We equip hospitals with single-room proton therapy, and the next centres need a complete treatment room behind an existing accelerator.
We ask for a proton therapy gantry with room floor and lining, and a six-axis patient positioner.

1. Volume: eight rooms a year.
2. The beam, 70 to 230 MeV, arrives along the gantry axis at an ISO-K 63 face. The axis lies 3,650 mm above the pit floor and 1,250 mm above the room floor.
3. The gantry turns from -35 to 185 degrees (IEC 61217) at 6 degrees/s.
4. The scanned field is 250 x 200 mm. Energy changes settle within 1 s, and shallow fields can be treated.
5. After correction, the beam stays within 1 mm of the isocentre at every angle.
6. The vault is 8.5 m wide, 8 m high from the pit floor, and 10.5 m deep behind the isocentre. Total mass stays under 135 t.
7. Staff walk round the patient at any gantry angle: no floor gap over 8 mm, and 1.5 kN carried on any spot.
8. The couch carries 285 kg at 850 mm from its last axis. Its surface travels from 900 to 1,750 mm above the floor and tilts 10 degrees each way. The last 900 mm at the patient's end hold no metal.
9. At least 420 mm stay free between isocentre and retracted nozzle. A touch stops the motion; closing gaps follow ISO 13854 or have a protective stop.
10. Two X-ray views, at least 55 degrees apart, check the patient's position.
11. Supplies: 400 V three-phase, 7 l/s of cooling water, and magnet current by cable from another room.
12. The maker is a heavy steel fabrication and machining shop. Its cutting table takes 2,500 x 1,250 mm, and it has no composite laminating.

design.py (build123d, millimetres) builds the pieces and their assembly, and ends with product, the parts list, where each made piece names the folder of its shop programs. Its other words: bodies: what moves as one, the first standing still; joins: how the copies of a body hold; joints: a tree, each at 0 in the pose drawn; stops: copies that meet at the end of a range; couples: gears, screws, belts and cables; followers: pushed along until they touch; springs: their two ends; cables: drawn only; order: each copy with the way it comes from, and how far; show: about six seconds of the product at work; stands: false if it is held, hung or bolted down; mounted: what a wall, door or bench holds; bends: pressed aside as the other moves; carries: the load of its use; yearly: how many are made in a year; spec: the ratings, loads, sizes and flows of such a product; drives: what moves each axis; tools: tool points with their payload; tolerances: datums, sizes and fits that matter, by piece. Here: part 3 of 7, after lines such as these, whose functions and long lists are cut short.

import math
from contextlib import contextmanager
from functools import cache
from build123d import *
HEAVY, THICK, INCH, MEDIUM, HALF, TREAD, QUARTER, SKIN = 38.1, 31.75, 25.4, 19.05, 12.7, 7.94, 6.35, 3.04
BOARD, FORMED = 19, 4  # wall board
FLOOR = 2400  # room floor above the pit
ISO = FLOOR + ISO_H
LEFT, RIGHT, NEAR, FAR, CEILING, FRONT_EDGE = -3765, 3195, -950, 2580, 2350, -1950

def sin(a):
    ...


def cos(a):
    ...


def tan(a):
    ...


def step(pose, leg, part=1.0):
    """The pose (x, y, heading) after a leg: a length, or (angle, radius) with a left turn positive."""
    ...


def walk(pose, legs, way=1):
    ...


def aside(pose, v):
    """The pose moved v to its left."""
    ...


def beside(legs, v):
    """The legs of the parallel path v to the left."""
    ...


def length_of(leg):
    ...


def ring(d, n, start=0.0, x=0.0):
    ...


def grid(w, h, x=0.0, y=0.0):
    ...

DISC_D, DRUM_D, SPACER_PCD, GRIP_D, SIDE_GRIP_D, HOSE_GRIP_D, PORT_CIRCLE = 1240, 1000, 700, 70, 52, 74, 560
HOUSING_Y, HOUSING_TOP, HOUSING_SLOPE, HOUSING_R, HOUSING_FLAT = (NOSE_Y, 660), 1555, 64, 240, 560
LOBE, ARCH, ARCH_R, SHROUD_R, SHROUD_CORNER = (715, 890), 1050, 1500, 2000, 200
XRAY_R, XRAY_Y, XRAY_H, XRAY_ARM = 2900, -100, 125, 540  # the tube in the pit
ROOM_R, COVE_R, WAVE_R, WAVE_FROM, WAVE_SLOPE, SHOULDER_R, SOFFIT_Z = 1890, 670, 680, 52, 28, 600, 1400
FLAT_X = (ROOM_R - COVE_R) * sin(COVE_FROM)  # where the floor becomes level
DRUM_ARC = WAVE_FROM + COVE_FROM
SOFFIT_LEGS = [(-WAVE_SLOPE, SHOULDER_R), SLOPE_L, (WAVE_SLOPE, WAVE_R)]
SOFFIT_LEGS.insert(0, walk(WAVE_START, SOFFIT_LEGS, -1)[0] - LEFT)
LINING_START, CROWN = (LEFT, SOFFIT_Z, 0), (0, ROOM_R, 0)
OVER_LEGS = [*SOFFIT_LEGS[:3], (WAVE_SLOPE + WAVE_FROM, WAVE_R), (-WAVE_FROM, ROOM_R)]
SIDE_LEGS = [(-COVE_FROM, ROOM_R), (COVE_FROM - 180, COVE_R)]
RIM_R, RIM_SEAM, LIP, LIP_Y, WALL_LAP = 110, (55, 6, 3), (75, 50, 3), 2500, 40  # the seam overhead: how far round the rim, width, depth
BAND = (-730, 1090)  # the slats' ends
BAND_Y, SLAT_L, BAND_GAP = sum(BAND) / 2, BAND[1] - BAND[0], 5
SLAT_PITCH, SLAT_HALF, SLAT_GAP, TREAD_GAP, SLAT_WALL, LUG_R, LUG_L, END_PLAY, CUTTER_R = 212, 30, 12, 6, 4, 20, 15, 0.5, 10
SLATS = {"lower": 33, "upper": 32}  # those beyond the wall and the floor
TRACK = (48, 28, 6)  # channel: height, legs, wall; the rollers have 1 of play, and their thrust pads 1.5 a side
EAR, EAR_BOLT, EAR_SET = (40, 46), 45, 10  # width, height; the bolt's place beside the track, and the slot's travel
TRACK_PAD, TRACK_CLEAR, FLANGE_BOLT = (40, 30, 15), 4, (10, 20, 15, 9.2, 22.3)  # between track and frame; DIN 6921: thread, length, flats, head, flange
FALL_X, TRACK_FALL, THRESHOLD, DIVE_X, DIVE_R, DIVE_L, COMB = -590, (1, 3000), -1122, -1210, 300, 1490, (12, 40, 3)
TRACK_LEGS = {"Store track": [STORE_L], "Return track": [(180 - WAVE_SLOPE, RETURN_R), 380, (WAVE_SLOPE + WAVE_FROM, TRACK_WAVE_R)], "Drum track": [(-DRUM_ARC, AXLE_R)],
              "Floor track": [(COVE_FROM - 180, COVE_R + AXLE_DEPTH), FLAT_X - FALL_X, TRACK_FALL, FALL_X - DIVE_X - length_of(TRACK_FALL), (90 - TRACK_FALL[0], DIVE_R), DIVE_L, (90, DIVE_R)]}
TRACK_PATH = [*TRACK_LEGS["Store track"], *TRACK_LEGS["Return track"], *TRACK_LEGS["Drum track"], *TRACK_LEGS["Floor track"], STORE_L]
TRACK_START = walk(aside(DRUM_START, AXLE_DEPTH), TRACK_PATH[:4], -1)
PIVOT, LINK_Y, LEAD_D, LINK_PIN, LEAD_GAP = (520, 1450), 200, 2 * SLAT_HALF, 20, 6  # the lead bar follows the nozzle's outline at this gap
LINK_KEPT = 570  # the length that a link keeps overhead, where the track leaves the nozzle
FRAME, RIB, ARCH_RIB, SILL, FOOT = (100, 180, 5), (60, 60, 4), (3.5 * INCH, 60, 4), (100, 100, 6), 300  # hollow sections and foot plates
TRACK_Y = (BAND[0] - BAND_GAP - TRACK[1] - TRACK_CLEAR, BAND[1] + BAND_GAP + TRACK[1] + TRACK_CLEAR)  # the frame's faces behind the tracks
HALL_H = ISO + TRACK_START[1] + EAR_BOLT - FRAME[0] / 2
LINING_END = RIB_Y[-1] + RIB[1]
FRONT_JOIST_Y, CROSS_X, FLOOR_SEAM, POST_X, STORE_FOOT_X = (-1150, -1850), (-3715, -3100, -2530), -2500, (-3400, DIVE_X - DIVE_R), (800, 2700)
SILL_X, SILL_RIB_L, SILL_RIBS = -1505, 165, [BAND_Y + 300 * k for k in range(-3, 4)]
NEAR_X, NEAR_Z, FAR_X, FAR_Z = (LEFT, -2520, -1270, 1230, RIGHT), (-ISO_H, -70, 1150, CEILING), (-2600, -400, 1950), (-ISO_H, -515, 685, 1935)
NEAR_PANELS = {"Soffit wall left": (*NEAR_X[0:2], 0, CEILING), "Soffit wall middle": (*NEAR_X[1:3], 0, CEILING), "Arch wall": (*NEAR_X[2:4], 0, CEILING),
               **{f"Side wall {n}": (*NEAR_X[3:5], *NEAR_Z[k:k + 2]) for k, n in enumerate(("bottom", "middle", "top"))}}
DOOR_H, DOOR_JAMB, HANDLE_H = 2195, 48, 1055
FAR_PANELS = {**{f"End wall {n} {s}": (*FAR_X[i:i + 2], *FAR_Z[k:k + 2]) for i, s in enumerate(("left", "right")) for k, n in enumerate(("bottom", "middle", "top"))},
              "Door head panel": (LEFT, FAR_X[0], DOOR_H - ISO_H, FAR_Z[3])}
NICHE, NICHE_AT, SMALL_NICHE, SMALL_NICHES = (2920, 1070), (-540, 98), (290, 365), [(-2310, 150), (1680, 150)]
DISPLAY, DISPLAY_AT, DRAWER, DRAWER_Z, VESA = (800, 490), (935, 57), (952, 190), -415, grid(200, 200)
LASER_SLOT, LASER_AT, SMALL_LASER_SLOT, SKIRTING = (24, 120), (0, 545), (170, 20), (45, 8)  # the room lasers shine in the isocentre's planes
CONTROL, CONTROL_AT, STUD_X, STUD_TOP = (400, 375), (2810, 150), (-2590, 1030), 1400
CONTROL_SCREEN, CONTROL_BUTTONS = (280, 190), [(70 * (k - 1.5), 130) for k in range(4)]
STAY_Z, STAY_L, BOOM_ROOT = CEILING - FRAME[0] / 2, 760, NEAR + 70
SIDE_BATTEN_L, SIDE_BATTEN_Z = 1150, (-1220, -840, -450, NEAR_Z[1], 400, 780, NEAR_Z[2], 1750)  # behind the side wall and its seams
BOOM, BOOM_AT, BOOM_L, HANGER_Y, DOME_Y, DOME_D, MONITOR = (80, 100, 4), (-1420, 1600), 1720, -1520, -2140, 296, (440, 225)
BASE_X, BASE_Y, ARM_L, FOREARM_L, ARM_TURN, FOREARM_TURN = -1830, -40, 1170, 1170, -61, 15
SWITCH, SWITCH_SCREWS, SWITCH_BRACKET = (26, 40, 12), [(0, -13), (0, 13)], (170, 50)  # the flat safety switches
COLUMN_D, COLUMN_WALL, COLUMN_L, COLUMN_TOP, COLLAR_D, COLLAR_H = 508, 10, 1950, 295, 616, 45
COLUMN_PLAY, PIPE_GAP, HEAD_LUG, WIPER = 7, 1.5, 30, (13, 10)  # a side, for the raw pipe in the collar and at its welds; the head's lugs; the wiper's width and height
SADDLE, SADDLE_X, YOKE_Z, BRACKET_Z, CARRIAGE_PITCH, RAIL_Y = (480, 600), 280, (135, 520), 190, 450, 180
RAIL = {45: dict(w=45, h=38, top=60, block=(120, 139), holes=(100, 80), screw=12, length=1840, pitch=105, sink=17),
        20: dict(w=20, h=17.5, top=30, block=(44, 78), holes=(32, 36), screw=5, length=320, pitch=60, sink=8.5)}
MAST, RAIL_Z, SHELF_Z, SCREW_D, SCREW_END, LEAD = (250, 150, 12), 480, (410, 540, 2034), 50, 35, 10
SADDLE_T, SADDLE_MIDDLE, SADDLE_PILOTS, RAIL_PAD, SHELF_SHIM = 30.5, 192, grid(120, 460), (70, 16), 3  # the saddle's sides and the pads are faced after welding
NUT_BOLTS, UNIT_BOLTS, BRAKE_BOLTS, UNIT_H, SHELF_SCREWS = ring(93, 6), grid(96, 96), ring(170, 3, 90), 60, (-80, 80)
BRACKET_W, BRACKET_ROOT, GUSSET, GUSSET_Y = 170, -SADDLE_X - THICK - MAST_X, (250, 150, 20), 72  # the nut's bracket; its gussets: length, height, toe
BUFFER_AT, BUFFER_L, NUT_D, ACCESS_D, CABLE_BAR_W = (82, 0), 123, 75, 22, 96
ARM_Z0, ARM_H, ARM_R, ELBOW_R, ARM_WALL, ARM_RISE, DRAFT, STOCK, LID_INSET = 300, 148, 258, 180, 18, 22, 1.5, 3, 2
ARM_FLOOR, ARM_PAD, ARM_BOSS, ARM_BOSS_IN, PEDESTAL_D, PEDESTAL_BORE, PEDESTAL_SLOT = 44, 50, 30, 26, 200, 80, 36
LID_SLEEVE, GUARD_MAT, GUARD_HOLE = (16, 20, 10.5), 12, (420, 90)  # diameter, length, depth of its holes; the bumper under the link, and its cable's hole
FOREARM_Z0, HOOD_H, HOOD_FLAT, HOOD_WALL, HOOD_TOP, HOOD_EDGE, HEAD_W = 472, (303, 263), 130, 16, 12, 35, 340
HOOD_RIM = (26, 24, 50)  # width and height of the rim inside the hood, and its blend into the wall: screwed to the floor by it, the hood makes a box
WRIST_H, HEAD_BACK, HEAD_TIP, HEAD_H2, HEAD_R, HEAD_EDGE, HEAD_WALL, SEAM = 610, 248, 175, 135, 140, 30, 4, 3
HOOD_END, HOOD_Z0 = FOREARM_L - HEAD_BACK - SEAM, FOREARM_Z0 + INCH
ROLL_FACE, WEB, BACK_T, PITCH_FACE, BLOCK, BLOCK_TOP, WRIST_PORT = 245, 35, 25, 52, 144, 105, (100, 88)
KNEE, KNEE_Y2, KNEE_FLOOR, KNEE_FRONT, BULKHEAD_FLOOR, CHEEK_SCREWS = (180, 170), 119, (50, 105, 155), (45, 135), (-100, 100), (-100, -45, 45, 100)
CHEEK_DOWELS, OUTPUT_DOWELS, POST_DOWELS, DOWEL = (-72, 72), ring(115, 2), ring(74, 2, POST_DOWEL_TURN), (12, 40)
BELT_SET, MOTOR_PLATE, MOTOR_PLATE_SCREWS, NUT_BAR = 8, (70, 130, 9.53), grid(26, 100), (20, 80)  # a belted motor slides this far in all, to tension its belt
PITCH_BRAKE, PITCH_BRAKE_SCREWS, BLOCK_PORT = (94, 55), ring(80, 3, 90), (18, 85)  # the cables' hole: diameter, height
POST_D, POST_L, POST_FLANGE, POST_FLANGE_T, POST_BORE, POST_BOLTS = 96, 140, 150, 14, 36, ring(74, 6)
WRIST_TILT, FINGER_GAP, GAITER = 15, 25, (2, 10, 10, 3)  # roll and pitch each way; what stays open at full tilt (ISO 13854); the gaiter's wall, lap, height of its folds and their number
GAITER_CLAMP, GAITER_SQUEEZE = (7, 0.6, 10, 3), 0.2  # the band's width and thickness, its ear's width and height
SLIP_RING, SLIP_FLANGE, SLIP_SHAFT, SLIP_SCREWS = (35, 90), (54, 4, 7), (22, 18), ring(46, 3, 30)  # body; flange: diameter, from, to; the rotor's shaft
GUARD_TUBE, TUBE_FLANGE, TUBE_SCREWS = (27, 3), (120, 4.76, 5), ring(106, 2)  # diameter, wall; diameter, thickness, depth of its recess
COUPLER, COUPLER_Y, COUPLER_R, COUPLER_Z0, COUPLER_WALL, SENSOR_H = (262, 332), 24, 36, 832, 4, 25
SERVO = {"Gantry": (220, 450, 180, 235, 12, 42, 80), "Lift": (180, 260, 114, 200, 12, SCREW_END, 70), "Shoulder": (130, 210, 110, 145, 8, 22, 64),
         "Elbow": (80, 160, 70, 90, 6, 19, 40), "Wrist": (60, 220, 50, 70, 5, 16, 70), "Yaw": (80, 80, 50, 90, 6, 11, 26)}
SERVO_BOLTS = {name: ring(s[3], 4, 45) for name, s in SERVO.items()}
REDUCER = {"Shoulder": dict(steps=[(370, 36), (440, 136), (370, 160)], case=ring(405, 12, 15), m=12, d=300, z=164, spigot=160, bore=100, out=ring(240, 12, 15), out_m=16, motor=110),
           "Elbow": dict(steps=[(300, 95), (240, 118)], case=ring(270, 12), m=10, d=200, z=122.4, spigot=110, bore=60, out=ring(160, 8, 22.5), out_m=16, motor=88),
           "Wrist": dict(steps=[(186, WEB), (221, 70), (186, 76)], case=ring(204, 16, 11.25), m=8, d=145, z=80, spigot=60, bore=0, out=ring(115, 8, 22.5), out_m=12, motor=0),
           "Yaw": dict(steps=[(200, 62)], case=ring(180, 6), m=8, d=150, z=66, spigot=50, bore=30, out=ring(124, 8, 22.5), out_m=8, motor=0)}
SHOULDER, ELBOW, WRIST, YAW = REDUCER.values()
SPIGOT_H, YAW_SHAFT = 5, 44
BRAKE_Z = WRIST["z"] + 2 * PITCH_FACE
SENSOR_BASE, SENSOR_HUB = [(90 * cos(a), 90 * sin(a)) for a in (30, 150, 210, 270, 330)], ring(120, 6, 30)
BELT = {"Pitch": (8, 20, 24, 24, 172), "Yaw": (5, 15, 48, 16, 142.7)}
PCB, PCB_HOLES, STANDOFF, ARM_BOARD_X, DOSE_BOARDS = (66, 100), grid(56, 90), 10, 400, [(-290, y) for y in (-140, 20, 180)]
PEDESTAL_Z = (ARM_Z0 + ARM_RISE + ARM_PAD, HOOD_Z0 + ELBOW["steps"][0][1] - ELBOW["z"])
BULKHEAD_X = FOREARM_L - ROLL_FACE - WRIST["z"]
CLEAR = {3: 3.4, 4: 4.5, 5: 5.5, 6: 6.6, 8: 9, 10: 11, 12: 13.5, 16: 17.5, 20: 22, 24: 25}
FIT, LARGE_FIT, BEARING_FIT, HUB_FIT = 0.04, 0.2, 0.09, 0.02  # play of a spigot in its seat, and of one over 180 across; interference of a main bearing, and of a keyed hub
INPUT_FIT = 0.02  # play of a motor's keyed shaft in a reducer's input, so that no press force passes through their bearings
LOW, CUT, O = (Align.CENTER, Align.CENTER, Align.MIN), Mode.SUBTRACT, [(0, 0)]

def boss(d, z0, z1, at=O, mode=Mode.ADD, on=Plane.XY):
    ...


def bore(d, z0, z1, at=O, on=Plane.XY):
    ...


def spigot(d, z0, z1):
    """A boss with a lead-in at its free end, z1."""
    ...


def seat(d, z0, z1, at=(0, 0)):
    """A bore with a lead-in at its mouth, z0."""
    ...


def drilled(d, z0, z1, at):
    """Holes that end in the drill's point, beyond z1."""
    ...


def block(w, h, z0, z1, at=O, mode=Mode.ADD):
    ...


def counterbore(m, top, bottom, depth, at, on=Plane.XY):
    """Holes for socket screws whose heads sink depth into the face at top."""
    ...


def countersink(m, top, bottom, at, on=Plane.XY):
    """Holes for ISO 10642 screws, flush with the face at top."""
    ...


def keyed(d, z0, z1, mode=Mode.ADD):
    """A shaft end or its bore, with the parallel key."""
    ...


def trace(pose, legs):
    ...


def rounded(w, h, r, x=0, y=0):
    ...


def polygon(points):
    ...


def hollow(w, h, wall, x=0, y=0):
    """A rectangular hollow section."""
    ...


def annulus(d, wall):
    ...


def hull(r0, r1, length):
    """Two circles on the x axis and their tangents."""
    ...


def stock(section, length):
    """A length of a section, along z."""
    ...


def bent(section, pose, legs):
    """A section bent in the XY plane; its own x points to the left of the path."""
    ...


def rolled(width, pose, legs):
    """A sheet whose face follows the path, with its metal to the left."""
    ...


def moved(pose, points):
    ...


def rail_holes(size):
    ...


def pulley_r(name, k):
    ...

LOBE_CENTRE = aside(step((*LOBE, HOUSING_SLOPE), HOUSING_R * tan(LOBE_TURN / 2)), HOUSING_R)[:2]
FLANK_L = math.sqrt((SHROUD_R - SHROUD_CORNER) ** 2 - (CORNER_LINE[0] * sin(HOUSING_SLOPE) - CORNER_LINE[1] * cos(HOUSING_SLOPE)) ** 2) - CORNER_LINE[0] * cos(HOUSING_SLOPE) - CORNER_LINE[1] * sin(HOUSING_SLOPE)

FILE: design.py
@cache
def make_track(name, side=1):
    """A channel whose back lies on z = 0 and whose legs point along side."""
    w, h, t = TRACK[0] / 2, TRACK[1] * side, TRACK[2]
    return bent(polygon([(-w, 0), (w, 0), (w, h), (w - t, h), (w - t, t * side), (t - w, t * side), (t - w, h), (-w, h)]), (0, 0, 0), TRACK_LEGS[name])


@cache
def make_track_ear():
    """It stands on the channel's leg."""
    with BuildPart() as p:
        with BuildSketch():
            add(panel(-EAR[0] / 2, EAR[0] / 2, TRACK[0] / 2, TRACK[0] / 2 + EAR[1]))
            with Locations((0, EAR_BOLT)):
                SlotCenterToCenter(EAR_SET, CLEAR[FLANGE_BOLT[0]], 90, mode=CUT)
        extrude(amount=QUARTER)
    return p.part


@cache
def make_track_pad():
    """Ground to the survey of its place on the finished frame, and welded there."""
    with BuildPart() as p:
        block(*TRACK_PAD[:2], 0, TRACK_PAD[2])
        bore(FLANGE_BOLT[0], 0, TRACK_PAD[2])
    return p.part


@cache
def make_flange_bolt():
    m, length, flats, height, flange = FLANGE_BOLT
    with BuildPart() as p:
        with BuildSketch():
            RegularPolygon(flats / 2, 6, major_radius=False)
        extrude(amount=height)
        boss(flange, 0, 1.5)
        boss(m, -length, 0)
    return p.part


def track_pose(s):
    pose = TRACK_START
    for leg in TRACK_PATH:
        if s <= length_of(leg):
            return step(pose, leg, s / length_of(leg))
        s, pose = s - length_of(leg), step(pose, leg)
    return step(pose, s)


def on_track(s):
    return track_pose(s)[:2]


def off_nozzle(x, z):
    """How far a point beside the nozzle lies from its outline: lobe, flank and the shroud's corner."""
    dx, dz = x - LOBE_CENTRE[0], z - LOBE_CENTRE[1]
    along, out = dx * cos(HOUSING_SLOPE) + dz * sin(HOUSING_SLOPE), dx * sin(HOUSING_SLOPE) - dz * cos(HOUSING_SLOPE)
    if along > FLANK_L:
        return math.hypot(along - FLANK_L, out - HOUSING_R + SHROUD_CORNER) - SHROUD_CORNER
    return math.hypot(min(along, 0), out) - HOUSING_R


@cache
def axles(train, gantry):
    """The push link's pivot and every axle of a train, with the gantry at that angle."""
    way = 1 if train == "lower" else -1

    def touches(s):
        x, z = on_track(s)
        x, z = way * (x * cos(gantry) - z * sin(gantry)), x * sin(gantry) + z * cos(gantry)
        return off_nozzle(x, z) < LEAD_GAP + LEAD_D / 2 or math.dist((x, z), PIVOT) < LINK_KEPT and z > PIVOT[1] + SHROUD_CORNER

    def last(holds, s, beyond):
        for _ in range(32):
            middle = (s + beyond) / 2
            s, beyond = (middle, beyond) if holds(middle) else (s, middle)
        return s

    points = moved((0, 0, -gantry), [(way * PIVOT[0], PIVOT[1])])
    first = round(sum(map(length_of, TRACK_PATH[:3])))
    s = min(range(first, first + 10000, 25), key=lambda s: math.dist(on_track(s), points[0])) + 900 * way
    while not touches(s):
        s -= 25 * way
    s = last(touches, s, s + 25 * way)
    for _ in range(SLATS[train] + 1):
        points.append(on_track(s))
        s = last(lambda s: math.dist(on_track(s), points[-1]) < SLAT_PITCH, s, s + 1.3 * way * SLAT_PITCH)
    return points


def link_length(train, gantry):
    return math.dist(*axles(train, gantry)[:2])


def headings(points):
    return [math.degrees(math.atan2(b[1] - a[1], b[0] - a[0])) for a, b in zip(points, points[1:])]


def folds(train, gantry):
    """The angle of each hinge of a train about +y."""
    h = [-gantry + 180 * (train == "upper"), *headings(axles(train, gantry))]
    return [(a - b + 180) % 360 - 180 for a, b in zip(h, h[1:])]


# ======================================================================== Room: frame, floor and lining
POST_TOP_Z = FLOOR - TREAD - FRAME[1]
STORE_Z = ISO + walk(TRACK_START, TRACK_PATH)[1]
RIB_OUT = ROOM_R + SKIN + ARCH_RIB[0]
SECTIONS = {  # section, length
    "Hall post": (FRAME, (HALL_H - HALF) / 2), "Hall beam": (FRAME, (RIGHT - LEFT) / 2 + FRAME[0]), "Long beam": (FRAME, (RIGHT - LEFT) / 2), "Corner post": (FRAME, ISO + SOFFIT_Z + FRAME[0] - HALF),
    "Soffit beam": (FRAME, FAR + BOARD - TRACK_Y[1] - FRAME[1]), "Floor post": (FRAME, POST_TOP_Z - HALF), "Floor joist": (FRAME, FLAT_X - LEFT - QUARTER), "Cross joist": (FRAME, TRACK_Y[1] - TRACK_Y[0]), "Threshold beam": (SILL, TRACK_Y[1] - TRACK_Y[0]),
    "Track foot": (FRAME, STORE_Z + TRACK[0] / 2 - HALF), "Wall stud": (RIB, ISO + STUD_TOP - POST_TOP_Z), "Wall batten": (RIB, STUD_X[1] - STUD_X[0] - RIB[0]),
    "Rib hanger": (RIB, CEILING - FRAME[0] - RIB_OUT), "Rib stay": (RIB, RIGHT - RIB_OUT), "Hanger arm": (RIB, NEAR + SKIN + FRAME[1] - HANGER_Y + 30),
    "Boom post": (RIB, CEILING - FRAME[0] - BOOM_AT[1] - BOOM[1] / 2), "Track stay": (RIB, STAY_L), "Side batten": (RIB, SIDE_BATTEN_L), "Tube post": (FRAME, 1800), "Tube arm": (RIB, XRAY_ARM)}


@cache
def make_section(name):
    return stock(hollow(*SECTIONS[name][0]), SECTIONS[name][1])


@cache
def make_post_foot():
    with BuildPart() as p:
        extrude(rounded(FOOT, FOOT, 20), HALF)
        bore(22, 0, HALF, grid(FOOT - 60, FOOT - 60))  # anchors
    return p.part


@cache
def make_joist_cap():
    """It closes a joist's end, and takes the foot of a side rib."""
    return stock(rounded(*FRAME[:2], 2 * FRAME[2]), QUARTER)


def arch_path(over):
    return (LINING_START, OVER_LEGS) if over else (CROWN, SIDE_LEGS)


@cache
def make_rib(over):
    return bent(hollow(*ARCH_RIB, SKIN + ARCH_RIB[0] / 2, ARCH_RIB[1] / 2), *arch_path(over))


def rim_section(seam):
    """x runs outward from the room's face, y from the slats' ends toward the wall."""
    depth, r = BAND[0] - BAND_GAP - NEAR, RIM_R
    with BuildSketch() as s:
        with BuildLine():
            trace((0, 0, 90), [depth - r, (-90, r)])
            inside = trace((SKIN, 0, 90), [depth - r, (-80, r - SKIN)])
            Polyline((r, depth), (r, depth - SKIN), (r + 25, depth - SKIN), (r + 25, depth - 2 * SKIN), (r - 10, depth - 2 * SKIN), inside[:2])
            Line((0, 0), (SKIN, 0))
        make_face()
        if seam:
            angle, width, deep = RIM_SEAM
            with Locations(Pos(r, depth - r) * Rot(0, 0, -angle) * Pos(-r, 0)):
                add(rounded(deep + SKIN - 1, width + 2 * SKIN, 0, (deep + SKIN + 1) / 2))
                Rectangle(2 * deep, width, mode=CUT)
    return s.sketch


@cache
def make_rim(over):
    return bent(rim_section(over), *arch_path(over))


def lip_path(over):
    return (LINING_START, OVER_LEGS) if over else (CROWN, [SIDE_LEGS[0], (SIDE_LEGS[1][0] / 2, COVE_R)])


@cache
def make_lip(over):
    return bent(hollow(*LIP, -LIP[0] / 2, LIP[1] / 2), *lip_path(over))


LINING_W = LINING_END - BAND[1] - BAND_GAP
LININGS = {"Soffit": ((LINING_END - BAND[0] + BAND_GAP) / 3, SOFFIT_LEGS), "Wave lining": (LINING_W, [(WAVE_FROM, WAVE_R)]),
           "Drum lining": (LINING_W / 2, [(-DRUM_ARC / 3, ROOM_R)]), "Cove lining": (LINING_W, SIDE_LEGS[1:])}


@cache
def make_lining(name):
    return rolled(LININGS[name][0], (0, 0, 0), LININGS[name][1])


def room_outline(v):
    """The room's cross-section, grown by v."""
    start = aside(LINING_START, v)
    with BuildSketch() as s:
        with BuildLine():
            end = trace(start, beside([*OVER_LEGS[:-1], (-DRUM_ARC, ROOM_R), SIDE_LEGS[1]], v))
            Polyline(end[:2], (LEFT - 10, end[1]), (LEFT - 10, start[1]), start[:2])
        make_face()
    return s.sketch


def panel(x0, x1, z0, z1):
    return rounded(x1 - x0, z1 - z0, 0, (x0 + x1) / 2, (z0 + z1) / 2)


@cache
def make_near_panel(name):
    with BuildPart() as p:
        extrude(panel(*NEAR_PANELS[name]) - room_outline(RIM_R) - rounded(*CONTROL, 40, *CONTROL_AT), SKIN, dir=(0, 0, 1))
        extrude(rounded(BOOM[0] + 2, BOOM[1] + 2, 2 * BOOM[2] + 1, *BOOM_AT), SKIN, mode=CUT)
    return p.part


@cache
def make_far_panel(name):
    with BuildPart() as p:
        with BuildSketch():
            add(panel(*FAR_PANELS[name]))
            add(room_outline(WALL_LAP), mode=Mode.INTERSECT)
            add(rounded(*NICHE, 80, *NICHE_AT), mode=CUT)
            for at in SMALL_NICHES:
                add(rounded(*SMALL_NICHE, 50, *at), mode=CUT)
        extrude(amount=BOARD, dir=(0, 0, 1))
    return p.part

@cache
def make_niche_back(laser=False):
    half = NICHE[0] / 2 + 30
    with BuildPart() as p:
        block(half, NICHE[1] + 60, 0, BOARD, [(half / 2, 0)])
        bore(CLEAR[6], 0, BOARD, moved((*DISPLAY_AT, 0), VESA))
        bore(40, 0, BOARD, [DISPLAY_AT])
        if laser:
            extrude(rounded(*LASER_SLOT, 8, LASER_AT[0] - NICHE_AT[0], LASER_AT[1] - NICHE_AT[1]), BOARD, mode=CUT)
    return p.part


@cache
def make_small_niche_back(laser=False):
    with BuildPart() as p:
        extrude(rounded(SMALL_NICHE[0] + 40, SMALL_NICHE[1] + 40, 60), BOARD)
        if laser:
            extrude(rounded(*SMALL_LASER_SLOT, 8, 0, -SMALL_NICHES[1][1]), BOARD, mode=CUT)
    return p.part


@cache
def make_laser_window():
    return stock(rounded(SMALL_LASER_SLOT[0] + 20, 44, 5), 1)


SKIRTING_L = (FLAT_X - FAR_X[0]) / 2


@cache
def make_skirting():
    return stock(rounded(*SKIRTING, 0), SKIRTING_L)


@cache
def make_drawer_front():
    return stock(rounded(*DRAWER, 20), 16)


@cache
def make_display():
    with BuildPart() as p:
        extrude(rounded(*DISPLAY, 8), 18)
        bore(6, 0, 14, VESA)
    return p.part


@cache
def make_door():
    """Flush door in its frame; z = 0 is the room's side."""
    width = FAR_X[0] - LEFT
    with BuildPart() as p:
        block(width, DOOR_H, -BOARD, 0, [(width / 2, DOOR_H / 2)])
        block(8, DOOR_H, -10, 0, [(DOOR_JAMB, DOOR_H / 2), (width - 4, DOOR_H / 2)], CUT)
        boss(50, 0, 8, [(width - 100, HANDLE_H)])
        boss(20, 0, 60, [(width - 100, HANDLE_H)])
        boss(20, width - 260, width - 90, [(HANDLE_H, 55)], on=Plane.YZ)
    return p.part


@cache
def make_control_panel():
    with BuildPart() as p:
        extrude(rounded(CONTROL[0] + 20, CONTROL[1] + 20, 50), 3)
        extrude(rounded(CONTROL[0] - 1, CONTROL[1] - 1, 40), -60)
        extrude(Pos(0, 0, -25) * rounded(CONTROL[0] - 30, CONTROL[1] - 30, 30), 30, mode=CUT)
        block(*CONTROL_SCREEN, -25, -10)
        block(CONTROL_SCREEN[0] - 16, CONTROL_SCREEN[1] - 16, -12, -10, mode=CUT)
        boss(40, -25, -20, CONTROL_BUTTONS)
        boss(28, -25, -12, CONTROL_BUTTONS)
    return p.part


DOME_SCREWS, MONITOR_SCREWS = [(0, -50), (0, 50)], [(0, -45), (0, 45)]
BOOM_SCREWS = moved((0, DOME_Y, 0), DOME_SCREWS) + moved((0, HANGER_Y, 0), MONITOR_SCREWS)


@cache
def make_boom():
    with BuildPart() as p:
        extrude(hollow(*BOOM), BOOM_L)
        bore(CLEAR[8], 0, BOOM[1], [(0, BOOM_ROOT - y) for _, y in BOOM_SCREWS], Plane.XZ)
        bore(20, 0, -BOOM[1], [(0, BOOM_ROOT - y) for _, y in BOOM_SCREWS], Plane.XZ)  # for the driver
        bore(20, 0, BOOM[1], [(0, BOOM_ROOT - y) for y in (DOME_Y, HANGER_Y)], Plane.XZ)  # cable ways
    return p.part


@cache
def make_boom_cap():
    return stock(rounded(*BOOM[:2], 2 * BOOM[2]), SKIN)


@cache
def make_hanger():
    return stock(annulus(25, 2), CEILING - BOOM_AT[1] - BOOM[1] / 2)


@cache
def make_dome_housing():
    with BuildPart() as p:
        boss(DOME_D, -140, 0)
        bore(8, -25, 0, DOME_SCREWS)
    return p.part


@cache
def make_dome():
    with BuildPart() as p:
        with Locations((0, 0, -140)):
            Sphere(DOME_D / 2 - 6, arc_size2=0, align=(Align.CENTER, Align.CENTER, Align.MAX))
    return p.part


@cache
def make_room_monitor():
    with BuildPart() as p:
        block(50, 130, -30, 0)
        block(45, 45, -260, 0)
        extrude(Plane.XZ * rounded(*MONITOR, 15, 60 - MONITOR[0] / 2, -215 - MONITOR[1] / 2), 30, both=True)
        bore(8, -25, 0, MONITOR_SCREWS)
    return p.part


FLOOR_PLATES = {  # x0, x1, y0, y1
    "Front floor": (LEFT, (LEFT + FLAT_X) / 2, FRONT_EDGE, BAND[0] - BAND_GAP), "Corner floor": (FLAT_X, RIGHT, FRONT_EDGE, NEAR - 2),
    "Far floor": (LEFT, LEFT + (FLAT_X - LEFT) / 4, BAND[1] + BAND_GAP, FAR + BOARD), "Door floor": (LEFT, FLOOR_SEAM, BAND[0] - BAND_GAP, BAND_Y),
    "Robot floor": (FLOOR_SEAM, SILL_X, BAND[0] - BAND_GAP, BAND[1] + BAND_GAP), "Threshold plate": (SILL_X, THRESHOLD, BAND[0] - BAND_GAP, BAND[1] + BAND_GAP)}
COLLAR_SCREWS = ring((COLUMN_D + COLLAR_D) / 2, 6, 30)


@cache
def make_floor_plate(name):
    with BuildPart() as p:
        extrude(panel(*FLOOR_PLATES[name]), TREAD)
        if name == "Corner floor":  # its tongue follows the rim where that sinks into the floor
            extrude(polygon([(FLAT_X, NEAR - 2), (FLAT_X + 360, NEAR - 2), (FLAT_X + 280, NEAR + 4), (FLAT_X + 150, NEAR + 36), (FLAT_X, NEAR + 66)]), TREAD)
        if name == "Threshold plate":  # for the safety edge's lead
            bore(20, 0, TREAD, [(THRESHOLD - 22, BAND[1] + BAND_GAP)])
        if name == "Robot floor":
            bore(COLUMN_D + 2 * COLUMN_PLAY + 4, 0, TREAD, [(BASE_X, BASE_Y)])
            bore(CLEAR[8], 0, TREAD, moved((BASE_X, BASE_Y, 0), COLLAR_SCREWS))
    return p.part


@cache
def make_threshold_rib():
    """From the beam out under the plate, clear of the folding slats."""
    with BuildPart() as p:
        with BuildSketch():
            with BuildLine():
                Polyline((0, -85), (0, 0), (SILL_RIB_L, 0), (SILL_RIB_L, -6))
                RadiusArc((0, -85), (SILL_RIB_L, -6), DIVE_R + SLAT_HALF)
            make_face()
        extrude(amount=HALF / 2, both=True)
    return p.part


@cache
def make_threshold_edge():
    """A touch on it opens the stop loop."""
    nose, back, top = COMB
    return stock(polygon([(0, 0), (-back, 0), (10 - back, top), (0, top), (nose, -TREAD + 2), (nose, -TREAD), (0, -TREAD)]), SLAT_L)


# ======================================================================== Couch robot: lift
MAST_L = FLOOR - TREAD - THICK
MAST_GAP = 2 * RAIL_Y - MAST[1]
SADDLE_HOLES = [q for x, y in grid(2 * RAIL_Y, CARRIAGE_PITCH) for q in grid(*RAIL[45]["holes"], x, y)]
SCREW_Z = (SHELF_Z[0] + SERVO["Lift"][6] + 5, SHELF_Z[1] + THICK + UNIT_H, SHELF_Z[2] - UNIT_H, SHELF_Z[2] + THICK + 50)  # ends and shoulders


@cache
def make_lift_base():
    with BuildPart() as p:
        extrude(rounded(900, 800, 40, 150) - rounded(190, 190, 15), THICK)
        bore(40, 0, THICK, grid(780, 680, 150))  # anchors
    return p.part


@cache
def make_mast(side):
    """The top shelf's screws clamp the inner wall, and go in through the outer one."""
    shelf = [(x, SHELF_Z[2] - THICK / 2) for x in SHELF_SCREWS]
    with BuildPart() as p:
        extrude(hollow(*MAST), MAST_L)
        bore(CLEAR[16], 0, MAST[0], [(0, RAIL_Z - THICK + z) for _, z in rail_holes(45)], Plane.YZ)  # for the tips of the rail's screws
        bore(CLEAR[12], 0, side * MAST[1], shelf, Plane.XZ)
        bore(ACCESS_D, 0, -side * MAST[1], shelf, Plane.XZ)
    return p.part


@cache
def make_rail_pad():
    """Both pads are faced and tapped in one set-up, once the frame is welded."""
    length = RAIL[45]["length"]
    with BuildPart() as p:
        block(RAIL_PAD[0], length, 0, RAIL_PAD[1], [(0, length / 2)])
        bore(12, 0, RAIL_PAD[1], rail_holes(45))
    return p.part


@cache
def make_switch_bracket():
    length, height = SWITCH_BRACKET
    with BuildPart() as p:
        block(length, height, -QUARTER, 0, [((length - SWITCH[0]) / 2, 0)])
        bore(CLEAR[4], -QUARTER, 0, SWITCH_SCREWS)
    return p.part


@cache
def make_shelf_shim():
    """Ground to the gap between the top shelf and a mast."""
    with BuildPart() as p:
        block(MAST[0] - 4 * MAST[2], THICK, 0, SHELF_SHIM)
        bore(CLEAR[12], 0, SHELF_SHIM, [(x, 0) for x in SHELF_SCREWS])
    return p.part


@cache
def make_lift_shelf(level):
    """For the motor, the lower bearing, and the upper bearing with the brake."""
    half = MAST_GAP / 2 - SHELF_SHIM * (level == 2)
    with BuildPart() as p:
        block(MAST[0] - 4 * MAST[2], 2 * half, 0, THICK)
        bore(SCREW_D + 10, 0, THICK) if level else seat(SERVO["Lift"][2], 0, THICK)
        bore(12, 0, THICK, UNIT_BOLTS if level else SERVO_BOLTS["Lift"])
        if level:
            bore(10, 0, THICK, [BUFFER_AT])
        if level == 2:
            bore(8, 0, THICK, BRAKE_BOLTS)
            for k in (-1, 1):
                bore(12, k * half, k * (half - 25), [(x, THICK / 2) for x in SHELF_SCREWS], Plane.XZ)
    return p.part


@cache
def make_ball_screw():
    with BuildPart() as p:
        boss(SCREW_D, *SCREW_Z[1:3])
        boss(SCREW_END, SCREW_Z[0], SCREW_Z[3])
        keyed(SCREW_END, SCREW_Z[0], SCREW_Z[0] + 35)
        keyed(SCREW_END, SCREW_Z[3] - 35, SCREW_Z[3])
    return p.part


@cache
def make_ball_nut():
    with BuildPart() as p:
        boss(110, -16, 0)
        spigot(NUT_D, 0, 94)
        bore(SCREW_D + 0.1, -16, 94)
        bore(CLEAR[10], -16, 0, NUT_BOLTS)
    return p.part


@cache
def make_screw_bearing():
    with BuildPart() as p:
        extrude(rounded(124, 124, 12), 20)
        boss(100, 0, UNIT_H - 1)
        bore(SCREW_D + 0.1, 0, UNIT_H)
        bore(72.1, 11.9, UNIT_H - 11.9)
        bore(CLEAR[12], 0, 20, UNIT_BOLTS)
    return p.part


@cache
def make_screw_bearing_ring():
    with BuildPart() as p:
        boss(SCREW_D, 2, UNIT_H)
        boss(72, 12, UNIT_H - 12)
        keyed(SCREW_END - HUB_FIT, 0, UNIT_H, CUT)
    return p.part


@cache
def make_buffer():
    with BuildPart() as p:
        boss(38, 0, BUFFER_L)
        boss(10, -20, 0)
    return p.part


@cache
def make_coupling():
    with BuildPart() as p:
        boss(80, 0, 70)
        keyed(SCREW_END - HUB_FIT, 0, 70, CUT)
    return p.part


@cache
def make_lift_brake():
    with BuildPart() as p:
        boss(190, 0, 12)
        boss(150, 0, 75)
        bore(60.2, 0, 52)
        bore(130.2, 19.8, 30.2)
        bore(CLEAR[8], 0, 12, BRAKE_BOLTS)
    return p.part


@cache
def make_brake_rotor():
    with BuildPart() as p:
        boss(60, 15, 50)
        boss(130, 20, 30)
        keyed(SCREW_END - HUB_FIT, 15, 50, CUT)
    return p.part


@cache
def make_saddle():
    with BuildPart() as p:
        block(*SADDLE, 0, SADDLE_T)
        block(SADDLE_MIDDLE, SADDLE[1], SADDLE_T - THICK, 0)
        bore(CLEAR[6], SADDLE_T - THICK, SADDLE_T, SADDLE_PILOTS)
        bore(10, 0, SADDLE_T, SADDLE_HOLES)
    return p.part


@cache
def make_column_yoke():
    with BuildPart() as p:
        extrude(polygon([(-SADDLE_X, -SADDLE[0] / 2), (-40, -310), (-40, 310), (-SADDLE_X, SADDLE[0] / 2)]), THICK)
        bore(COLUMN_D + 2 * PIPE_GAP, 0, THICK, [(PIPE_GAP, 0)])
    return p.part


@cache
def make_nut_bracket():
    with BuildPart() as p:
        block(BRACKET_ROOT + 70, BRACKET_W, 0, THICK, [((BRACKET_ROOT - 70) / 2, 0)])
        seat(NUT_D + 0.1, 0, THICK)
        bore(10, 0, THICK, NUT_BOLTS)
    return p.part


@cache
def make_bracket_gusset():
    """A pair keeps the ball nut square to its screw under the arm's weight."""
    length, height, toe = GUSSET
    with BuildPart() as p:
        extrude(polygon([(0, 0), (0, height), (-toe, height), (-length, toe), (-length, 0)]), HALF)
    return p.part


@cache
def make_column():
    return stock(annulus(COLUMN_D, COLUMN_WALL), COLUMN_L)


@cache
def make_cable_bar():
    with BuildPart() as p:
        block(CABLE_BAR_W, COLUMN_D - 12, 0, HALF)
        bore(GRIP_D, 0, HALF)
    return p.part


def column_head_outline():
    """Three lugs are dressed to the raw pipe, and centre the plate in it."""
    r = COLUMN_D / 2 - COLUMN_WALL
    with BuildSketch() as s:
        with PolarLocations(r, 3):
            Rectangle(HEAD_LUG, HEAD_LUG)
        Circle(r, mode=Mode.INTERSECT)
        Circle(r - PIPE_GAP)
    return s.sketch


@cache
def make_column_head():
    """Its seat is milled after welding."""
    with BuildPart() as p:
        extrude(column_head_outline(), THICK)
        seat(SHOULDER["steps"][0][0] + LARGE_FIT, THICK, 0)
        bore(SHOULDER["m"], 0, THICK, SHOULDER["case"])
    return p.part


@cache
def make_collar():
    with BuildPart() as p:
        boss(COLLAR_D, 0, COLLAR_H)
        fillet(p.edges().sort_by(Axis.Z)[-1], 12)
        bore(COLUMN_D + 2 * COLUMN_PLAY, 0, COLLAR_H)
        bore(COLUMN_D + 2 * WIPER[0], COLLAR_H - WIPER[1], COLLAR_H)
        bore(8, 0, 24, COLLAR_SCREWS)
    return p.part


@cache
def make_wiper():
    """Its soft lip follows the raw pipe."""
    with BuildPart() as p:
        revolve(Plane.XZ * polygon([(COLUMN_D / 2 + v, z) for v, z in ((0.2, WIPER[1] - 2), (COLUMN_PLAY, 0), (WIPER[0] + 0.5, 0), (WIPER[0] + 0.5, WIPER[1]), (0.2, WIPER[1]))]), Axis.Z)
    return p.part


# ======================================================================== Couch robot: reducers
def gear_plane(name):
    """Where the input ends and the output begins."""
    return {"Shoulder": SERVO["Shoulder"][6] + 1, "Elbow": SERVO["Elbow"][6] + 1, "Wrist": 40, "Yaw": 36}[name]


@cache
def make_reducer(name):
    """Case with ring gear, moment bearing and lip seal."""
    r, z0, gear = REDUCER[name], 0, gear_plane(name)
    top = r["steps"][-1][1]
    with BuildPart() as p:
        for d, z1 in r["steps"]:
            spigot(d, z0, z1) if z1 == top else boss(d, z0, z1)
            z0 = z1
        bore(r["d"] + 0.1, gear + 0.1, top)
        bore(r["d"] + 12.1, top - 16.05, top - 5.95)
        if name == "Yaw":
            bore(YAW_SHAFT + 0.1, 0, top)
            bore(r["m"], 0, 20, r["case"])
        else:
            _, _, pilot, _, m, shaft, _ = SERVO[name]
            at = [(r["motor"], 0)]
            bore(pilot, 0, 4, at)
            bore(shaft + 16.2, 0, gear + 0.5, at)
            bore(m, 0, 18, moved((*at[0], 0), SERVO_BOLTS[name]))
            counterbore(r["m"], 0, top, 15, r["case"]) if name == "Elbow" else bore(CLEAR[r["m"]], 0, top, r["case"])
            if r["bore"]:
                bore(r["bore"], 0, top)
        bore(*((YAW_SHAFT + 16.1, 19.95, 30.05) if name == "Yaw" else (SERVO[name][5] + 22.1, 19.95, 30.05, at)))
    return p.part


@cache
def make_reducer_output(name):
    r, gear = REDUCER[name], gear_plane(name)
    top = r["steps"][-1][1]
    with BuildPart() as p:
        boss(r["d"], gear + 0.2, r["z"])
        boss(r["d"] + 12, top - 16, top - 6)
        spigot(r["spigot"] - FIT, r["z"], r["z"] + SPIGOT_H)
        bore(r["out_m"], r["z"] - 2 * r["out_m"], r["z"], r["out"])
        bore(r["bore"] or 24, 0, r["z"] + SPIGOT_H)
        if name == "Wrist":
            bore(DOWEL[0] + 0.02, r["z"] - 22, r["z"], OUTPUT_DOWELS)
    return p.part


@cache
def make_reducer_input(name, belted=False):
    """The pinion on the motor's shaft, or a shaft of its own for a pulley."""
    shaft, gear = YAW_SHAFT if name == "Yaw" else SERVO[name][5], gear_plane(name)
    with BuildPart() as p:
        boss(shaft + 16 * (name != "Yaw"), 5, gear)
        boss(shaft + (16 if name == "Yaw" else 22), 20, 30)
        if belted:
            boss(shaft, -26, 5)
            keyed(shaft, -26, -4)
        else:
            keyed(shaft + INPUT_FIT, 5, gear, CUT)
        if name == "Yaw":
            bore(YAW["bore"], -26, gear)
        elif belted:  # it runs on through the pitch block, to the brake
            boss(shaft, gear, BRAKE_Z + 35)
            keyed(shaft, BRAKE_Z + 8, BRAKE_Z + 35)
    return p.part


# ======================================================================== Couch robot: links


def rim_points(r0, r1, length, back, stations, front=()):
    """Points on a hull: at these angles of its first circle, at these parts of its flanks, and at these angles of the second."""
    a = math.degrees(math.asin((r0 - r1) / length))
    side = [(r0 * sin(a) + k * length * cos(a) ** 2, r0 * cos(a) - k * length * cos(a) * sin(a)) for k in stations]
    half = [(r0 * cos(b), r0 * sin(b)) for b in back] + side + [(length + r1 * cos(b), r1 * sin(b)) for b in front]
    return half + [(x, -y) for x, y in half]


LID_SCREWS = rim_points(ARM_R - ARM_BOSS_IN, ELBOW_R - ARM_BOSS_IN, ARM_L, [160, 125], [0.12 * k for k in range(8)], [70, 25])
ARM_RAMP = [(ARM_R + 20, 0), (ARM_L - ELBOW_R - 20, ARM_RISE), (ARM_L + ARM_R, ARM_RISE)]  # the link's underside


@cache
def arm_core(stock=0):
    """The hollow of the first link; stock lies on the rim and the two pads."""
    grow = stock * tan(DRAFT)
    with BuildSketch() as opening:
        add(hull(ARM_R - ARM_WALL + grow, ELBOW_R - ARM_WALL + grow, ARM_L))
        with Locations(*LID_SCREWS):
            Circle(ARM_BOSS / 2 - grow, mode=CUT)
        fillet([v for v in opening.vertices() if any(math.dist((v.X, v.Y), q) < ARM_BOSS / 2 + 1 for q in LID_SCREWS)], 12)
    with BuildPart() as p:
        extrude(Pos(0, 0, ARM_FLOOR) * opening.sketch, ARM_H + stock - ARM_FLOOR, dir=(0, 0, 1))
        draft(p.faces().sort_by(Axis.Z)[1:-1], Plane.XY.offset(ARM_H + stock), -DRAFT)
        fillet(p.faces().sort_by(Axis.Z)[0].edges(), 6)
        for x, d, top, slope in ((0, SHOULDER["d"] + 20, ARM_PAD, 1), (ARM_L, PEDESTAL_D + 48, ARM_RISE + ARM_PAD, 0.5)):
            with Locations((x, 0, ARM_FLOOR)):
                Cone(d / 2, d / 2 - (top + stock - ARM_FLOOR) * slope, top + stock - ARM_FLOOR, align=LOW, mode=CUT)
        with Locations((ARM_L, 0, ARM_FLOOR)):
            Cone(PEDESTAL_D / 2 + 28, PEDESTAL_D / 2 + 18, 6, align=LOW, mode=CUT)  # eases the steeper pad's foot
    return p.part


@cache
def arm_body(stock=0):
    grow = stock * tan(DRAFT)
    with BuildPart() as p:
        extrude(Pos(0, 0, ARM_H + stock) * hull(ARM_R + grow, ELBOW_R + grow, ARM_L), ARM_H + 2 * stock, dir=(0, 0, -1), taper=DRAFT)
        extrude(Plane.XZ * polygon([(ARM_R, -10), *ARM_RAMP, (ARM_L + ARM_R, -10)]), ARM_R + 5, both=True, mode=CUT)
    return p.part


@cache
def make_first_link():
    with BuildPart() as p:
        add(arm_body())
        add(arm_core(), mode=CUT)
        seat(SHOULDER["spigot"], 0, ARM_PAD)
        bore(CLEAR[16], 0, ARM_PAD, SHOULDER["out"])
        counterbore(16, ARM_RISE, ARM_RISE + ARM_PAD, 17, moved((ARM_L, 0, 0), ELBOW["out"]))
        bore(8, ARM_H - 34, ARM_H, LID_SCREWS)
        drilled(LID_SLEEVE[0], ARM_H, ARM_H - LID_SLEEVE[2], LID_SCREWS)
        bore(10, 0, ARM_PAD, [GUARD_HOLE])
    return p.part


@cache
def make_lid_sleeve():
    """The sleeves, not the screws, carry the link's torque into its lid."""
    return stock(annulus(LID_SLEEVE[0] + HUB_FIT, 3), LID_SLEEVE[1])


@cache
def make_link_guard():
    """It stops the lift on a foot or a hand."""
    with BuildPart() as p:
        with BuildSketch(Plane.XZ) as side:
            add(polygon(ARM_RAMP + [(x, z - GUARD_MAT) for x, z in ARM_RAMP[::-1]]))
            fillet(side.vertices().group_by(Axis.X)[1].sort_by(Axis.Y)[0], 2000)
        extrude(amount=ARM_R, both=True)
        extrude(hull(ARM_R - 8, ELBOW_R - 8, ARM_L), ARM_H, both=True, mode=Mode.INTERSECT)
        fillet([e for f in p.faces() if f.normal_at().Z < -0.9 for e in f.edges() if abs(e.center().Y) > 50 or e.geom_type != GeomType.LINE], GUARD_MAT - 4)
        bore(PEDESTAL_D, 0, ARM_H, [(ARM_L, 0)])
    return p.part


@cache
def make_link_lid():
    with BuildPart() as p:
        extrude(hull(ARM_R - LID_INSET, ELBOW_R - LID_INSET, ARM_L), MEDIUM)
        fillet(p.faces().sort_by(Axis.Z)[-1].edges(), 10)
        bore(PEDESTAL_D + 4, 0, MEDIUM, [(ARM_L, 0)])
        countersink(8, MEDIUM, 0, LID_SCREWS)
        drilled(LID_SLEEVE[0], 0, LID_SLEEVE[2], LID_SCREWS)
    return p.part


PEDESTAL_H = PEDESTAL_Z[1] - PEDESTAL_Z[0]


@cache
def make_elbow_pedestal():
    with BuildPart() as p:
        boss(PEDESTAL_D, 0, PEDESTAL_H)
        bore(PEDESTAL_BORE, 0, PEDESTAL_H)
        seat(ELBOW["spigot"], PEDESTAL_H, PEDESTAL_H - SPIGOT_H - 1)
        bore(CLEAR[16], 0, PEDESTAL_H, ELBOW["out"])
        block(PEDESTAL_D, PEDESTAL_SLOT, 0, PEDESTAL_SLOT, [(-PEDESTAL_D / 2, 0)], CUT)  # cable way
    return p.part


def forearm_plan(inset=0.0):
    """It runs on past the hood's end."""
    return hull(ELBOW_R - inset, HEAD_W / 2 - inset, HOOD_END + 100)


HOOD_RIM_LINE, HOOD_PITCH = (ELBOW_R - HOOD_RIM[0] / 2, (HEAD_W - HOOD_RIM[0]) / 2, HOOD_END + 100), 0.087
HOOD_SCREWS, HOOD_DOWELS = rim_points(*HOOD_RIM_LINE, [160, 125], [HOOD_PITCH * k for k in range(11)]), rim_points(*HOOD_RIM_LINE, [], [7.5 * HOOD_PITCH])
HOOD_MOUTH = Plane((HOOD_END, 0, 0), z_dir=(cos(1), 0, sin(1)))
KNEE_SCREWS = [(BULKHEAD_X - x, k * KNEE_Y2) for x in KNEE_FLOOR for k in (-1, 1)] + [(BULKHEAD_X + WEB / 2, y) for y in BULKHEAD_FLOOR]


@cache
def make_forearm_floor():
    with BuildPart() as p:
        extrude(forearm_plan(), INCH)
        split(bisect_by=Plane.YZ.offset(HOOD_END), keep=Keep.BOTTOM)
        bore(ELBOW["steps"][1][0] + LARGE_FIT, 0, INCH)
        bore(ELBOW["m"], 0, INCH, ELBOW["case"])
        counterbore(10, 0, INCH, 11, HOOD_SCREWS)
        bore(DOWEL[0], 0, INCH, HOOD_DOWELS)
        counterbore(12, 0, INCH, 13, KNEE_SCREWS)
        bore(3, INCH - 9, INCH, moved((ARM_BOARD_X, 0, 0), PCB_HOLES))
    return p.part


def hood_body(side, top, edge, stock):
    high, low = (h - INCH - top for h in HOOD_H)
    end = low - (high - low) * 400 / (HOOD_END - HOOD_FLAT)
    with BuildPart() as p:
        extrude(Pos(0, 0, -stock) * forearm_plan(side - stock * tan(DRAFT)), high + stock, dir=(0, 0, 1), taper=DRAFT)
        with BuildSketch(Plane.XZ) as slope:
            Polygon((HOOD_FLAT - 100, high), (HOOD_FLAT, high), (HOOD_END + 400, end), (HOOD_END + 400, high + 9), (HOOD_FLAT - 100, high + 9), align=None)
            fillet([v for v in slope.vertices() if abs(v.X - HOOD_FLAT) < 0.01], 2000)
        extrude(amount=ELBOW_R, both=True, mode=CUT)
        fillet([e for e in p.edges() if e.bounding_box().min.Z > end - 1 and e.length > 1 and (abs(e.center().Y) > 50 or e.geom_type != GeomType.LINE)], edge)
    return p.part


@cache
def hood_core(stock):
    """The hood's hollow, which runs on past its open end."""
    width, height, blend = HOOD_RIM
    with BuildPart() as rim:
        extrude(Pos(0, 0, -stock) * (forearm_plan() - forearm_plan(width)), height + blend + stock, dir=(0, 0, 1))
        extrude(Pos(0, 0, height + blend) * forearm_plan(HOOD_WALL), blend, dir=(0, 0, -1), taper=math.degrees(math.atan2(width - HOOD_WALL, blend)), mode=CUT)
        split(bisect_by=HOOD_MOUTH, keep=Keep.BOTTOM)
    with BuildPart() as p:
        add(hood_body(HOOD_WALL, HOOD_TOP, HOOD_EDGE - HOOD_WALL, stock))
        add(rim.part, mode=CUT)
    return p.part


@cache
def hood_block(stock=0):
    with BuildPart() as p:
        add(hood_body(0, 0, HOOD_EDGE, stock))
        split(bisect_by=HOOD_MOUTH, keep=Keep.BOTTOM)
    return p.part


@cache
def make_forearm_hood():
    with BuildPart() as p:
        add(hood_block())
        add(hood_core(5), mode=CUT)
        bore(10, 0, 28, HOOD_SCREWS)
        drilled(DOWEL[0] + 0.02, 0, 24, HOOD_DOWELS)
    return p.part


# ======================================================================== Couch robot: wrist and top
ROLL_H = WRIST_H - HOOD_Z0
WRIST_SEAT = WRIST["steps"][0][0] + LARGE_FIT
CHEEK_Y = -PITCH_FACE - WRIST["z"] + WEB / 2
COVER_SCREWS = (-70, 70)
BULKHEAD_SCREWS = [(k * KNEE_Y2, z - ROLL_H) for k in (-1, 1) for z in KNEE_FRONT]


@cache
def make_roll_bulkhead():
    """Its top corners leave the cables a way."""
    half = KNEE_Y2 + 16
    with BuildPart() as p:
        extrude(polygon([(-half, -ROLL_H), (half, -ROLL_H), (half, 55), (50, 112), (-50, 112), (-half, 55)]), WEB)
        seat(WRIST_SEAT, WEB, 0)
        bore(WRIST["m"], 0, WEB, WRIST["case"])
        bore(CLEAR[12], 0, WEB, BULKHEAD_SCREWS)
        bore(12, ROLL_H, ROLL_H - 22, [(y, WEB / 2) for y in BULKHEAD_FLOOR], Plane.XZ)
    return p.part


@cache
def make_knee():
    with BuildPart() as p:
        extrude(polygon([(0, 0), (KNEE[0], 0), (KNEE[0], 40), (45, KNEE[1]), (0, KNEE[1])]), INCH)
        bore(12, 0, -22, [(x, INCH / 2) for x in KNEE_FLOOR], Plane.XZ)
        bore(12, 0, 24, [(z, INCH / 2) for z in KNEE_FRONT], Plane.YZ)
    return p.part


@cache
def make_head_back():
    inset = HEAD_WALL + 0.3
    with BuildPart() as p:
        extrude(rounded(HEAD_W - 2 * inset, 2 * (HEAD_H2 - inset), HEAD_EDGE - inset), BACK_T)
        seat(WRIST["spigot"], 0, BACK_T)
        bore(CLEAR[12], 0, BACK_T, WRIST["out"])
        counterbore(12, 0, BACK_T, 13, [(CHEEK_Y, z) for z in CHEEK_SCREWS])
        bore(DOWEL[0], 0, BACK_T, [(CHEEK_Y, z) for z in CHEEK_DOWELS] + OUTPUT_DOWELS)
        bore(32, 0, BACK_T, [WRIST_PORT])
        bore(5, HEAD_H2 - inset, HEAD_H2 - inset - 14, [(y, BACK_T / 2) for y in COVER_SCREWS], Plane.XZ)
    return p.part


@cache
def make_pitch_cheek():
    root, half, motor = BACK_T - ROLL_FACE, 116, (-BELT["Pitch"][4], 0)
    with BuildPart() as p:
        block(-root, 2 * half, 0, WEB, [(root / 2, 0)])
        boss(2 * half, 0, WEB)
        seat(WRIST_SEAT, WEB, 0)
        bore(WRIST["m"], 0, WEB, WRIST["case"])
        bore(SERVO["Wrist"][5] + 2 * BELT_SET, 0, WEB, [motor])
        bore(6, WEB - 18, WEB, moved((*motor, 0), MOTOR_PLATE_SCREWS))
        bore(12, root, root + 22, [(z, WEB / 2) for z in CHEEK_SCREWS], Plane.YZ)
        bore(DOWEL[0] + 0.02, root, root + 24, [(z, WEB / 2) for z in CHEEK_DOWELS], Plane.YZ)
    return p.part


@cache
def make_motor_plate():
    """It slides on its slots to tension the pitch belt."""
    w, h, t = MOTOR_PLATE
    with BuildPart() as p:
        with BuildSketch():
            RectangleRounded(w, h, 8)
            with Locations(*MOTOR_PLATE_SCREWS):
                SlotCenterToCenter(BELT_SET, CLEAR[6], mode=CUT)
        extrude(amount=t)
        bore(SERVO["Wrist"][2] + LARGE_FIT, 0, t)
        bore(5, 0, t, SERVO_BOLTS["Wrist"])
    return p.part


@cache
def make_pitch_brake():
    """It locks the reducer's input to its output, so the couch stays put without the belt."""
    d, length = PITCH_BRAKE
    with BuildPart() as p:
        boss(d, 0, length)
        bore(30.2, 0, 37)
        bore(66.2, 14.8, 25.2)
        counterbore(5, length, 0, 20, PITCH_BRAKE_SCREWS)
    return p.part


@cache
def make_pitch_brake_rotor():
    with BuildPart() as p:
        boss(30, 8, 35)
        boss(66, 15, 25)
        keyed(SERVO["Wrist"][5] - HUB_FIT, 8, 35, CUT)
    return p.part


@cache
def make_pitch_block():
    """Drawn along the pitch axis from the reducer's face; the post stands on +y."""
    with BuildPart() as p:
        block(BLOCK, BLOCK / 2 + BLOCK_TOP, 0, 2 * PITCH_FACE, [(0, (BLOCK_TOP - BLOCK / 2) / 2)])
        seat(WRIST["spigot"], 0, SPIGOT_H + 1)
        bore(CLEAR[12], 0, 2 * PITCH_FACE, WRIST["out"])
        bore(24, 0, 2 * PITCH_FACE)
        bore(DOWEL[0], 0, 24, OUTPUT_DOWELS)
        bore(5, 2 * PITCH_FACE - 14, 2 * PITCH_FACE, PITCH_BRAKE_SCREWS)
        bore(BLOCK_PORT[0], PITCH_FACE, 2 * PITCH_FACE, [(0, BLOCK_PORT[1])])
        bore(POST_BORE - 6, 0, -BLOCK_TOP, [(0, PITCH_FACE)], Plane.XZ)
        bore(DOWEL[0], 24 - BLOCK_TOP, -BLOCK_TOP, moved((0, PITCH_FACE, 0), [(-x, y) for x, y in POST_DOWELS]), Plane.XZ)
        bore(12, 28 - BLOCK_TOP, -BLOCK_TOP, moved((0, PITCH_FACE, 0), POST_BOLTS), Plane.XZ)
    return p.part


def head_body(wall):
    with BuildPart() as p:
        with BuildSketch() as plan:
            add(panel(-HEAD_BACK - 100, HEAD_TIP - wall, wall - HEAD_W / 2, HEAD_W / 2 - wall))
            fillet(plan.vertices().group_by(Axis.X)[-1], HEAD_R - wall)
        extrude(amount=HEAD_H2 - wall, both=True)
        fillet([e for e in p.edges() if abs(e.center().Z) > 1 and e.center().X > -HEAD_BACK - 99], HEAD_EDGE - wall)
    return p.part


POST_WAY = 5 * math.ceil(((POST_D + 2 * (GAITER[0] + GAITER_CLAMP[1] + FINGER_GAP)) / cos(WRIST_TILT) + 2 * HEAD_H2 * tan(WRIST_TILT)) / 5)


@cache
def make_head_cover():
    with BuildPart() as p:
        add(head_body(0))
        add(head_body(HEAD_WALL), mode=CUT)
        split(bisect_by=Plane.YZ.offset(-HEAD_BACK))
        bore(POST_WAY, 0, HEAD_H2)
        countersink(5, -HEAD_H2, 0, [(BACK_T / 2 - ROLL_FACE, y) for y in COVER_SCREWS])
    return p.part


@cache
def make_wrist_gaiter():
    """Its rim is bonded on the head, its collar is clamped on the post, and its folds take the tilt."""
    wall, lap, fold, folds = GAITER
    inner, outer = POST_D / 2 - GAITER_SQUEEZE, POST_WAY / 2
    under = [(inner + wall + (outer - inner - wall) * k / (2 * folds), fold * (1 - k % 2) * (k < 2 * folds) - fold * (k % 2) / 2) for k in range(2 * folds + 1)]
    with BuildPart() as p:
        revolve(Plane.XZ * polygon([(inner, fold), *under, (outer + lap, 0), (outer + lap, wall), *[(r, z + wall) for r, z in under[::-1]], (inner + wall, 2 * fold), (inner, 2 * fold)]), Axis.Z)
    return p.part


@cache
def make_gaiter_clamp():
    """A stepless band, drawn with its ear pinched shut."""
    width, thick, ear_w, ear_h = GAITER_CLAMP
    inside = POST_D + 2 * GAITER[0] - 4 * GAITER_SQUEEZE
    with BuildPart() as p:
        boss(inside + 2 * thick, 0, width)
        block(2 * ear_h, ear_w, 0, width, [(inside / 2, 0)])
        bore(inside, 0, width)
    return p.part


@cache
def make_wrist_post():
    with BuildPart() as p:
        boss(POST_D, 0, POST_L)
        boss(POST_FLANGE, POST_L - POST_FLANGE_T, POST_L)
        bore(POST_BORE, 0, POST_L)
        bore(SLIP_FLANGE[0] + 2, 0, SLIP_FLANGE[2])
        bore(3, SLIP_FLANGE[2], SLIP_FLANGE[2] + 8, SLIP_SCREWS)
        seat(YAW["spigot"], POST_L, POST_L - SPIGOT_H - 1)
        counterbore(12, POST_L, 0, 13, POST_BOLTS)
        bore(DOWEL[0] + 0.02, 0, 24, POST_DOWELS)
        bore(CLEAR[8], POST_L - POST_FLANGE_T, POST_L, YAW["out"])
    return p.part


SLIP_TOP = SLIP_FLANGE[2] + SLIP_RING[1]
TUBE_Z = (SLIP_TOP + 3, POST_L + YAW["z"] + THICK - TUBE_FLANGE[2] + TUBE_FLANGE[1])  # from the post's foot


@cache
def make_slip_ring():
    """The couch's three cables pass through it, so the yaw twists none of them."""
    d, z0, z1 = SLIP_FLANGE
    with BuildPart() as p:
        boss(d, z0, z1)
        boss(SLIP_RING[0], z1, SLIP_TOP)
        bore(SLIP_SHAFT[0] + 0.1, z1 + 10, SLIP_TOP)
        bore(SLIP_SHAFT[0] + 6.1, SLIP_TOP - 15.05, SLIP_TOP - 4.95)
        bore(CLEAR[3], z0, z1, SLIP_SCREWS)
    return p.part


@cache
def make_slip_rotor():
    with BuildPart() as p:
        boss(SLIP_SHAFT[0], SLIP_FLANGE[2] + 10.1, SLIP_TOP + 1)
        boss(SLIP_SHAFT[0] + 6, SLIP_TOP - 15, SLIP_TOP - 5)
        spigot(SLIP_SHAFT[0] + FIT, SLIP_TOP + 1, SLIP_TOP + SLIP_SHAFT[1])
    return p.part

@cache
def make_guard_tube():
    """It keeps the cables off the yaw reducer's fast shaft, and turns the slip ring."""
    with BuildPart() as p:
        extrude(annulus(*GUARD_TUBE), TUBE_Z[1] - TUBE_Z[0])
        bore(SLIP_SHAFT[0], 0, SLIP_SHAFT[1])
    return p.part


@cache
def make_tube_flange():
    d, thickness, _ = TUBE_FLANGE
    with BuildPart() as p:
        boss(d, 0, thickness)
        bore(GUARD_TUBE[0] + LARGE_FIT, 0, thickness)
        countersink(4, thickness, 0, TUBE_SCREWS)
    return p.part


YAW_MOTOR = (0, BELT["Yaw"][4])
COUPLER_PLAN = (COUPLER[0] - 2 * COUPLER_WALL - 0.6, COUPLER[1] - 2 * COUPLER_WALL - 0.6, COUPLER_R - COUPLER_WALL - 0.3, 0, COUPLER_Y)
SENSOR_CHANNEL, PORT_R = 122, 165  # the yaw motor's cable leaves the sensor this way
COUPLER_PORT = (PORT_R * cos(SENSOR_CHANNEL), PORT_R * sin(SENSOR_CHANNEL))


@cache
def make_coupler_plate():
    """The yaw belt runs in its window."""
    with BuildPart() as p:
        extrude(rounded(*COUPLER_PLAN), THICK)
        extrude(Rot(0, 0, 90) * hull(pulley_r("Yaw", 0) + 9, pulley_r("Yaw", 1) + 9, YAW_MOTOR[1]), THICK, mode=CUT)
        bore(SERVO["Yaw"][2] + BELT_SET, 0, THICK, [YAW_MOTOR])
        bore(CLEAR[12], 0, THICK, moved((*YAW_MOTOR, 0), SERVO_BOLTS["Yaw"]))  # the motor slides in them
        counterbore(8, THICK, 0, 9, YAW["case"])
        bore(8, 0, THICK, SENSOR_BASE)
        bore(TUBE_FLANGE[0] + 2 * LARGE_FIT, THICK - TUBE_FLANGE[2], THICK)
        bore(4, THICK - TUBE_FLANGE[2] - 12, THICK, TUBE_SCREWS)
        bore(20, 0, THICK, [COUPLER_PORT])
        for k in (-1, 1):
            bore(5, k * COUPLER_PLAN[0] / 2, k * (COUPLER_PLAN[0] / 2 - 14), [(COUPLER_Y, THICK / 2)], Plane.YZ)
    return p.part


YAW_BOLT = SERVO_BOLTS["Yaw"][0][0]


@cache
def make_nut_bar():
    with BuildPart() as p:
        extrude(rounded(*NUT_BAR, 4), QUARTER)
        bore(6, 0, QUARTER, [(0, -YAW_BOLT), (0, YAW_BOLT)])
    return p.part
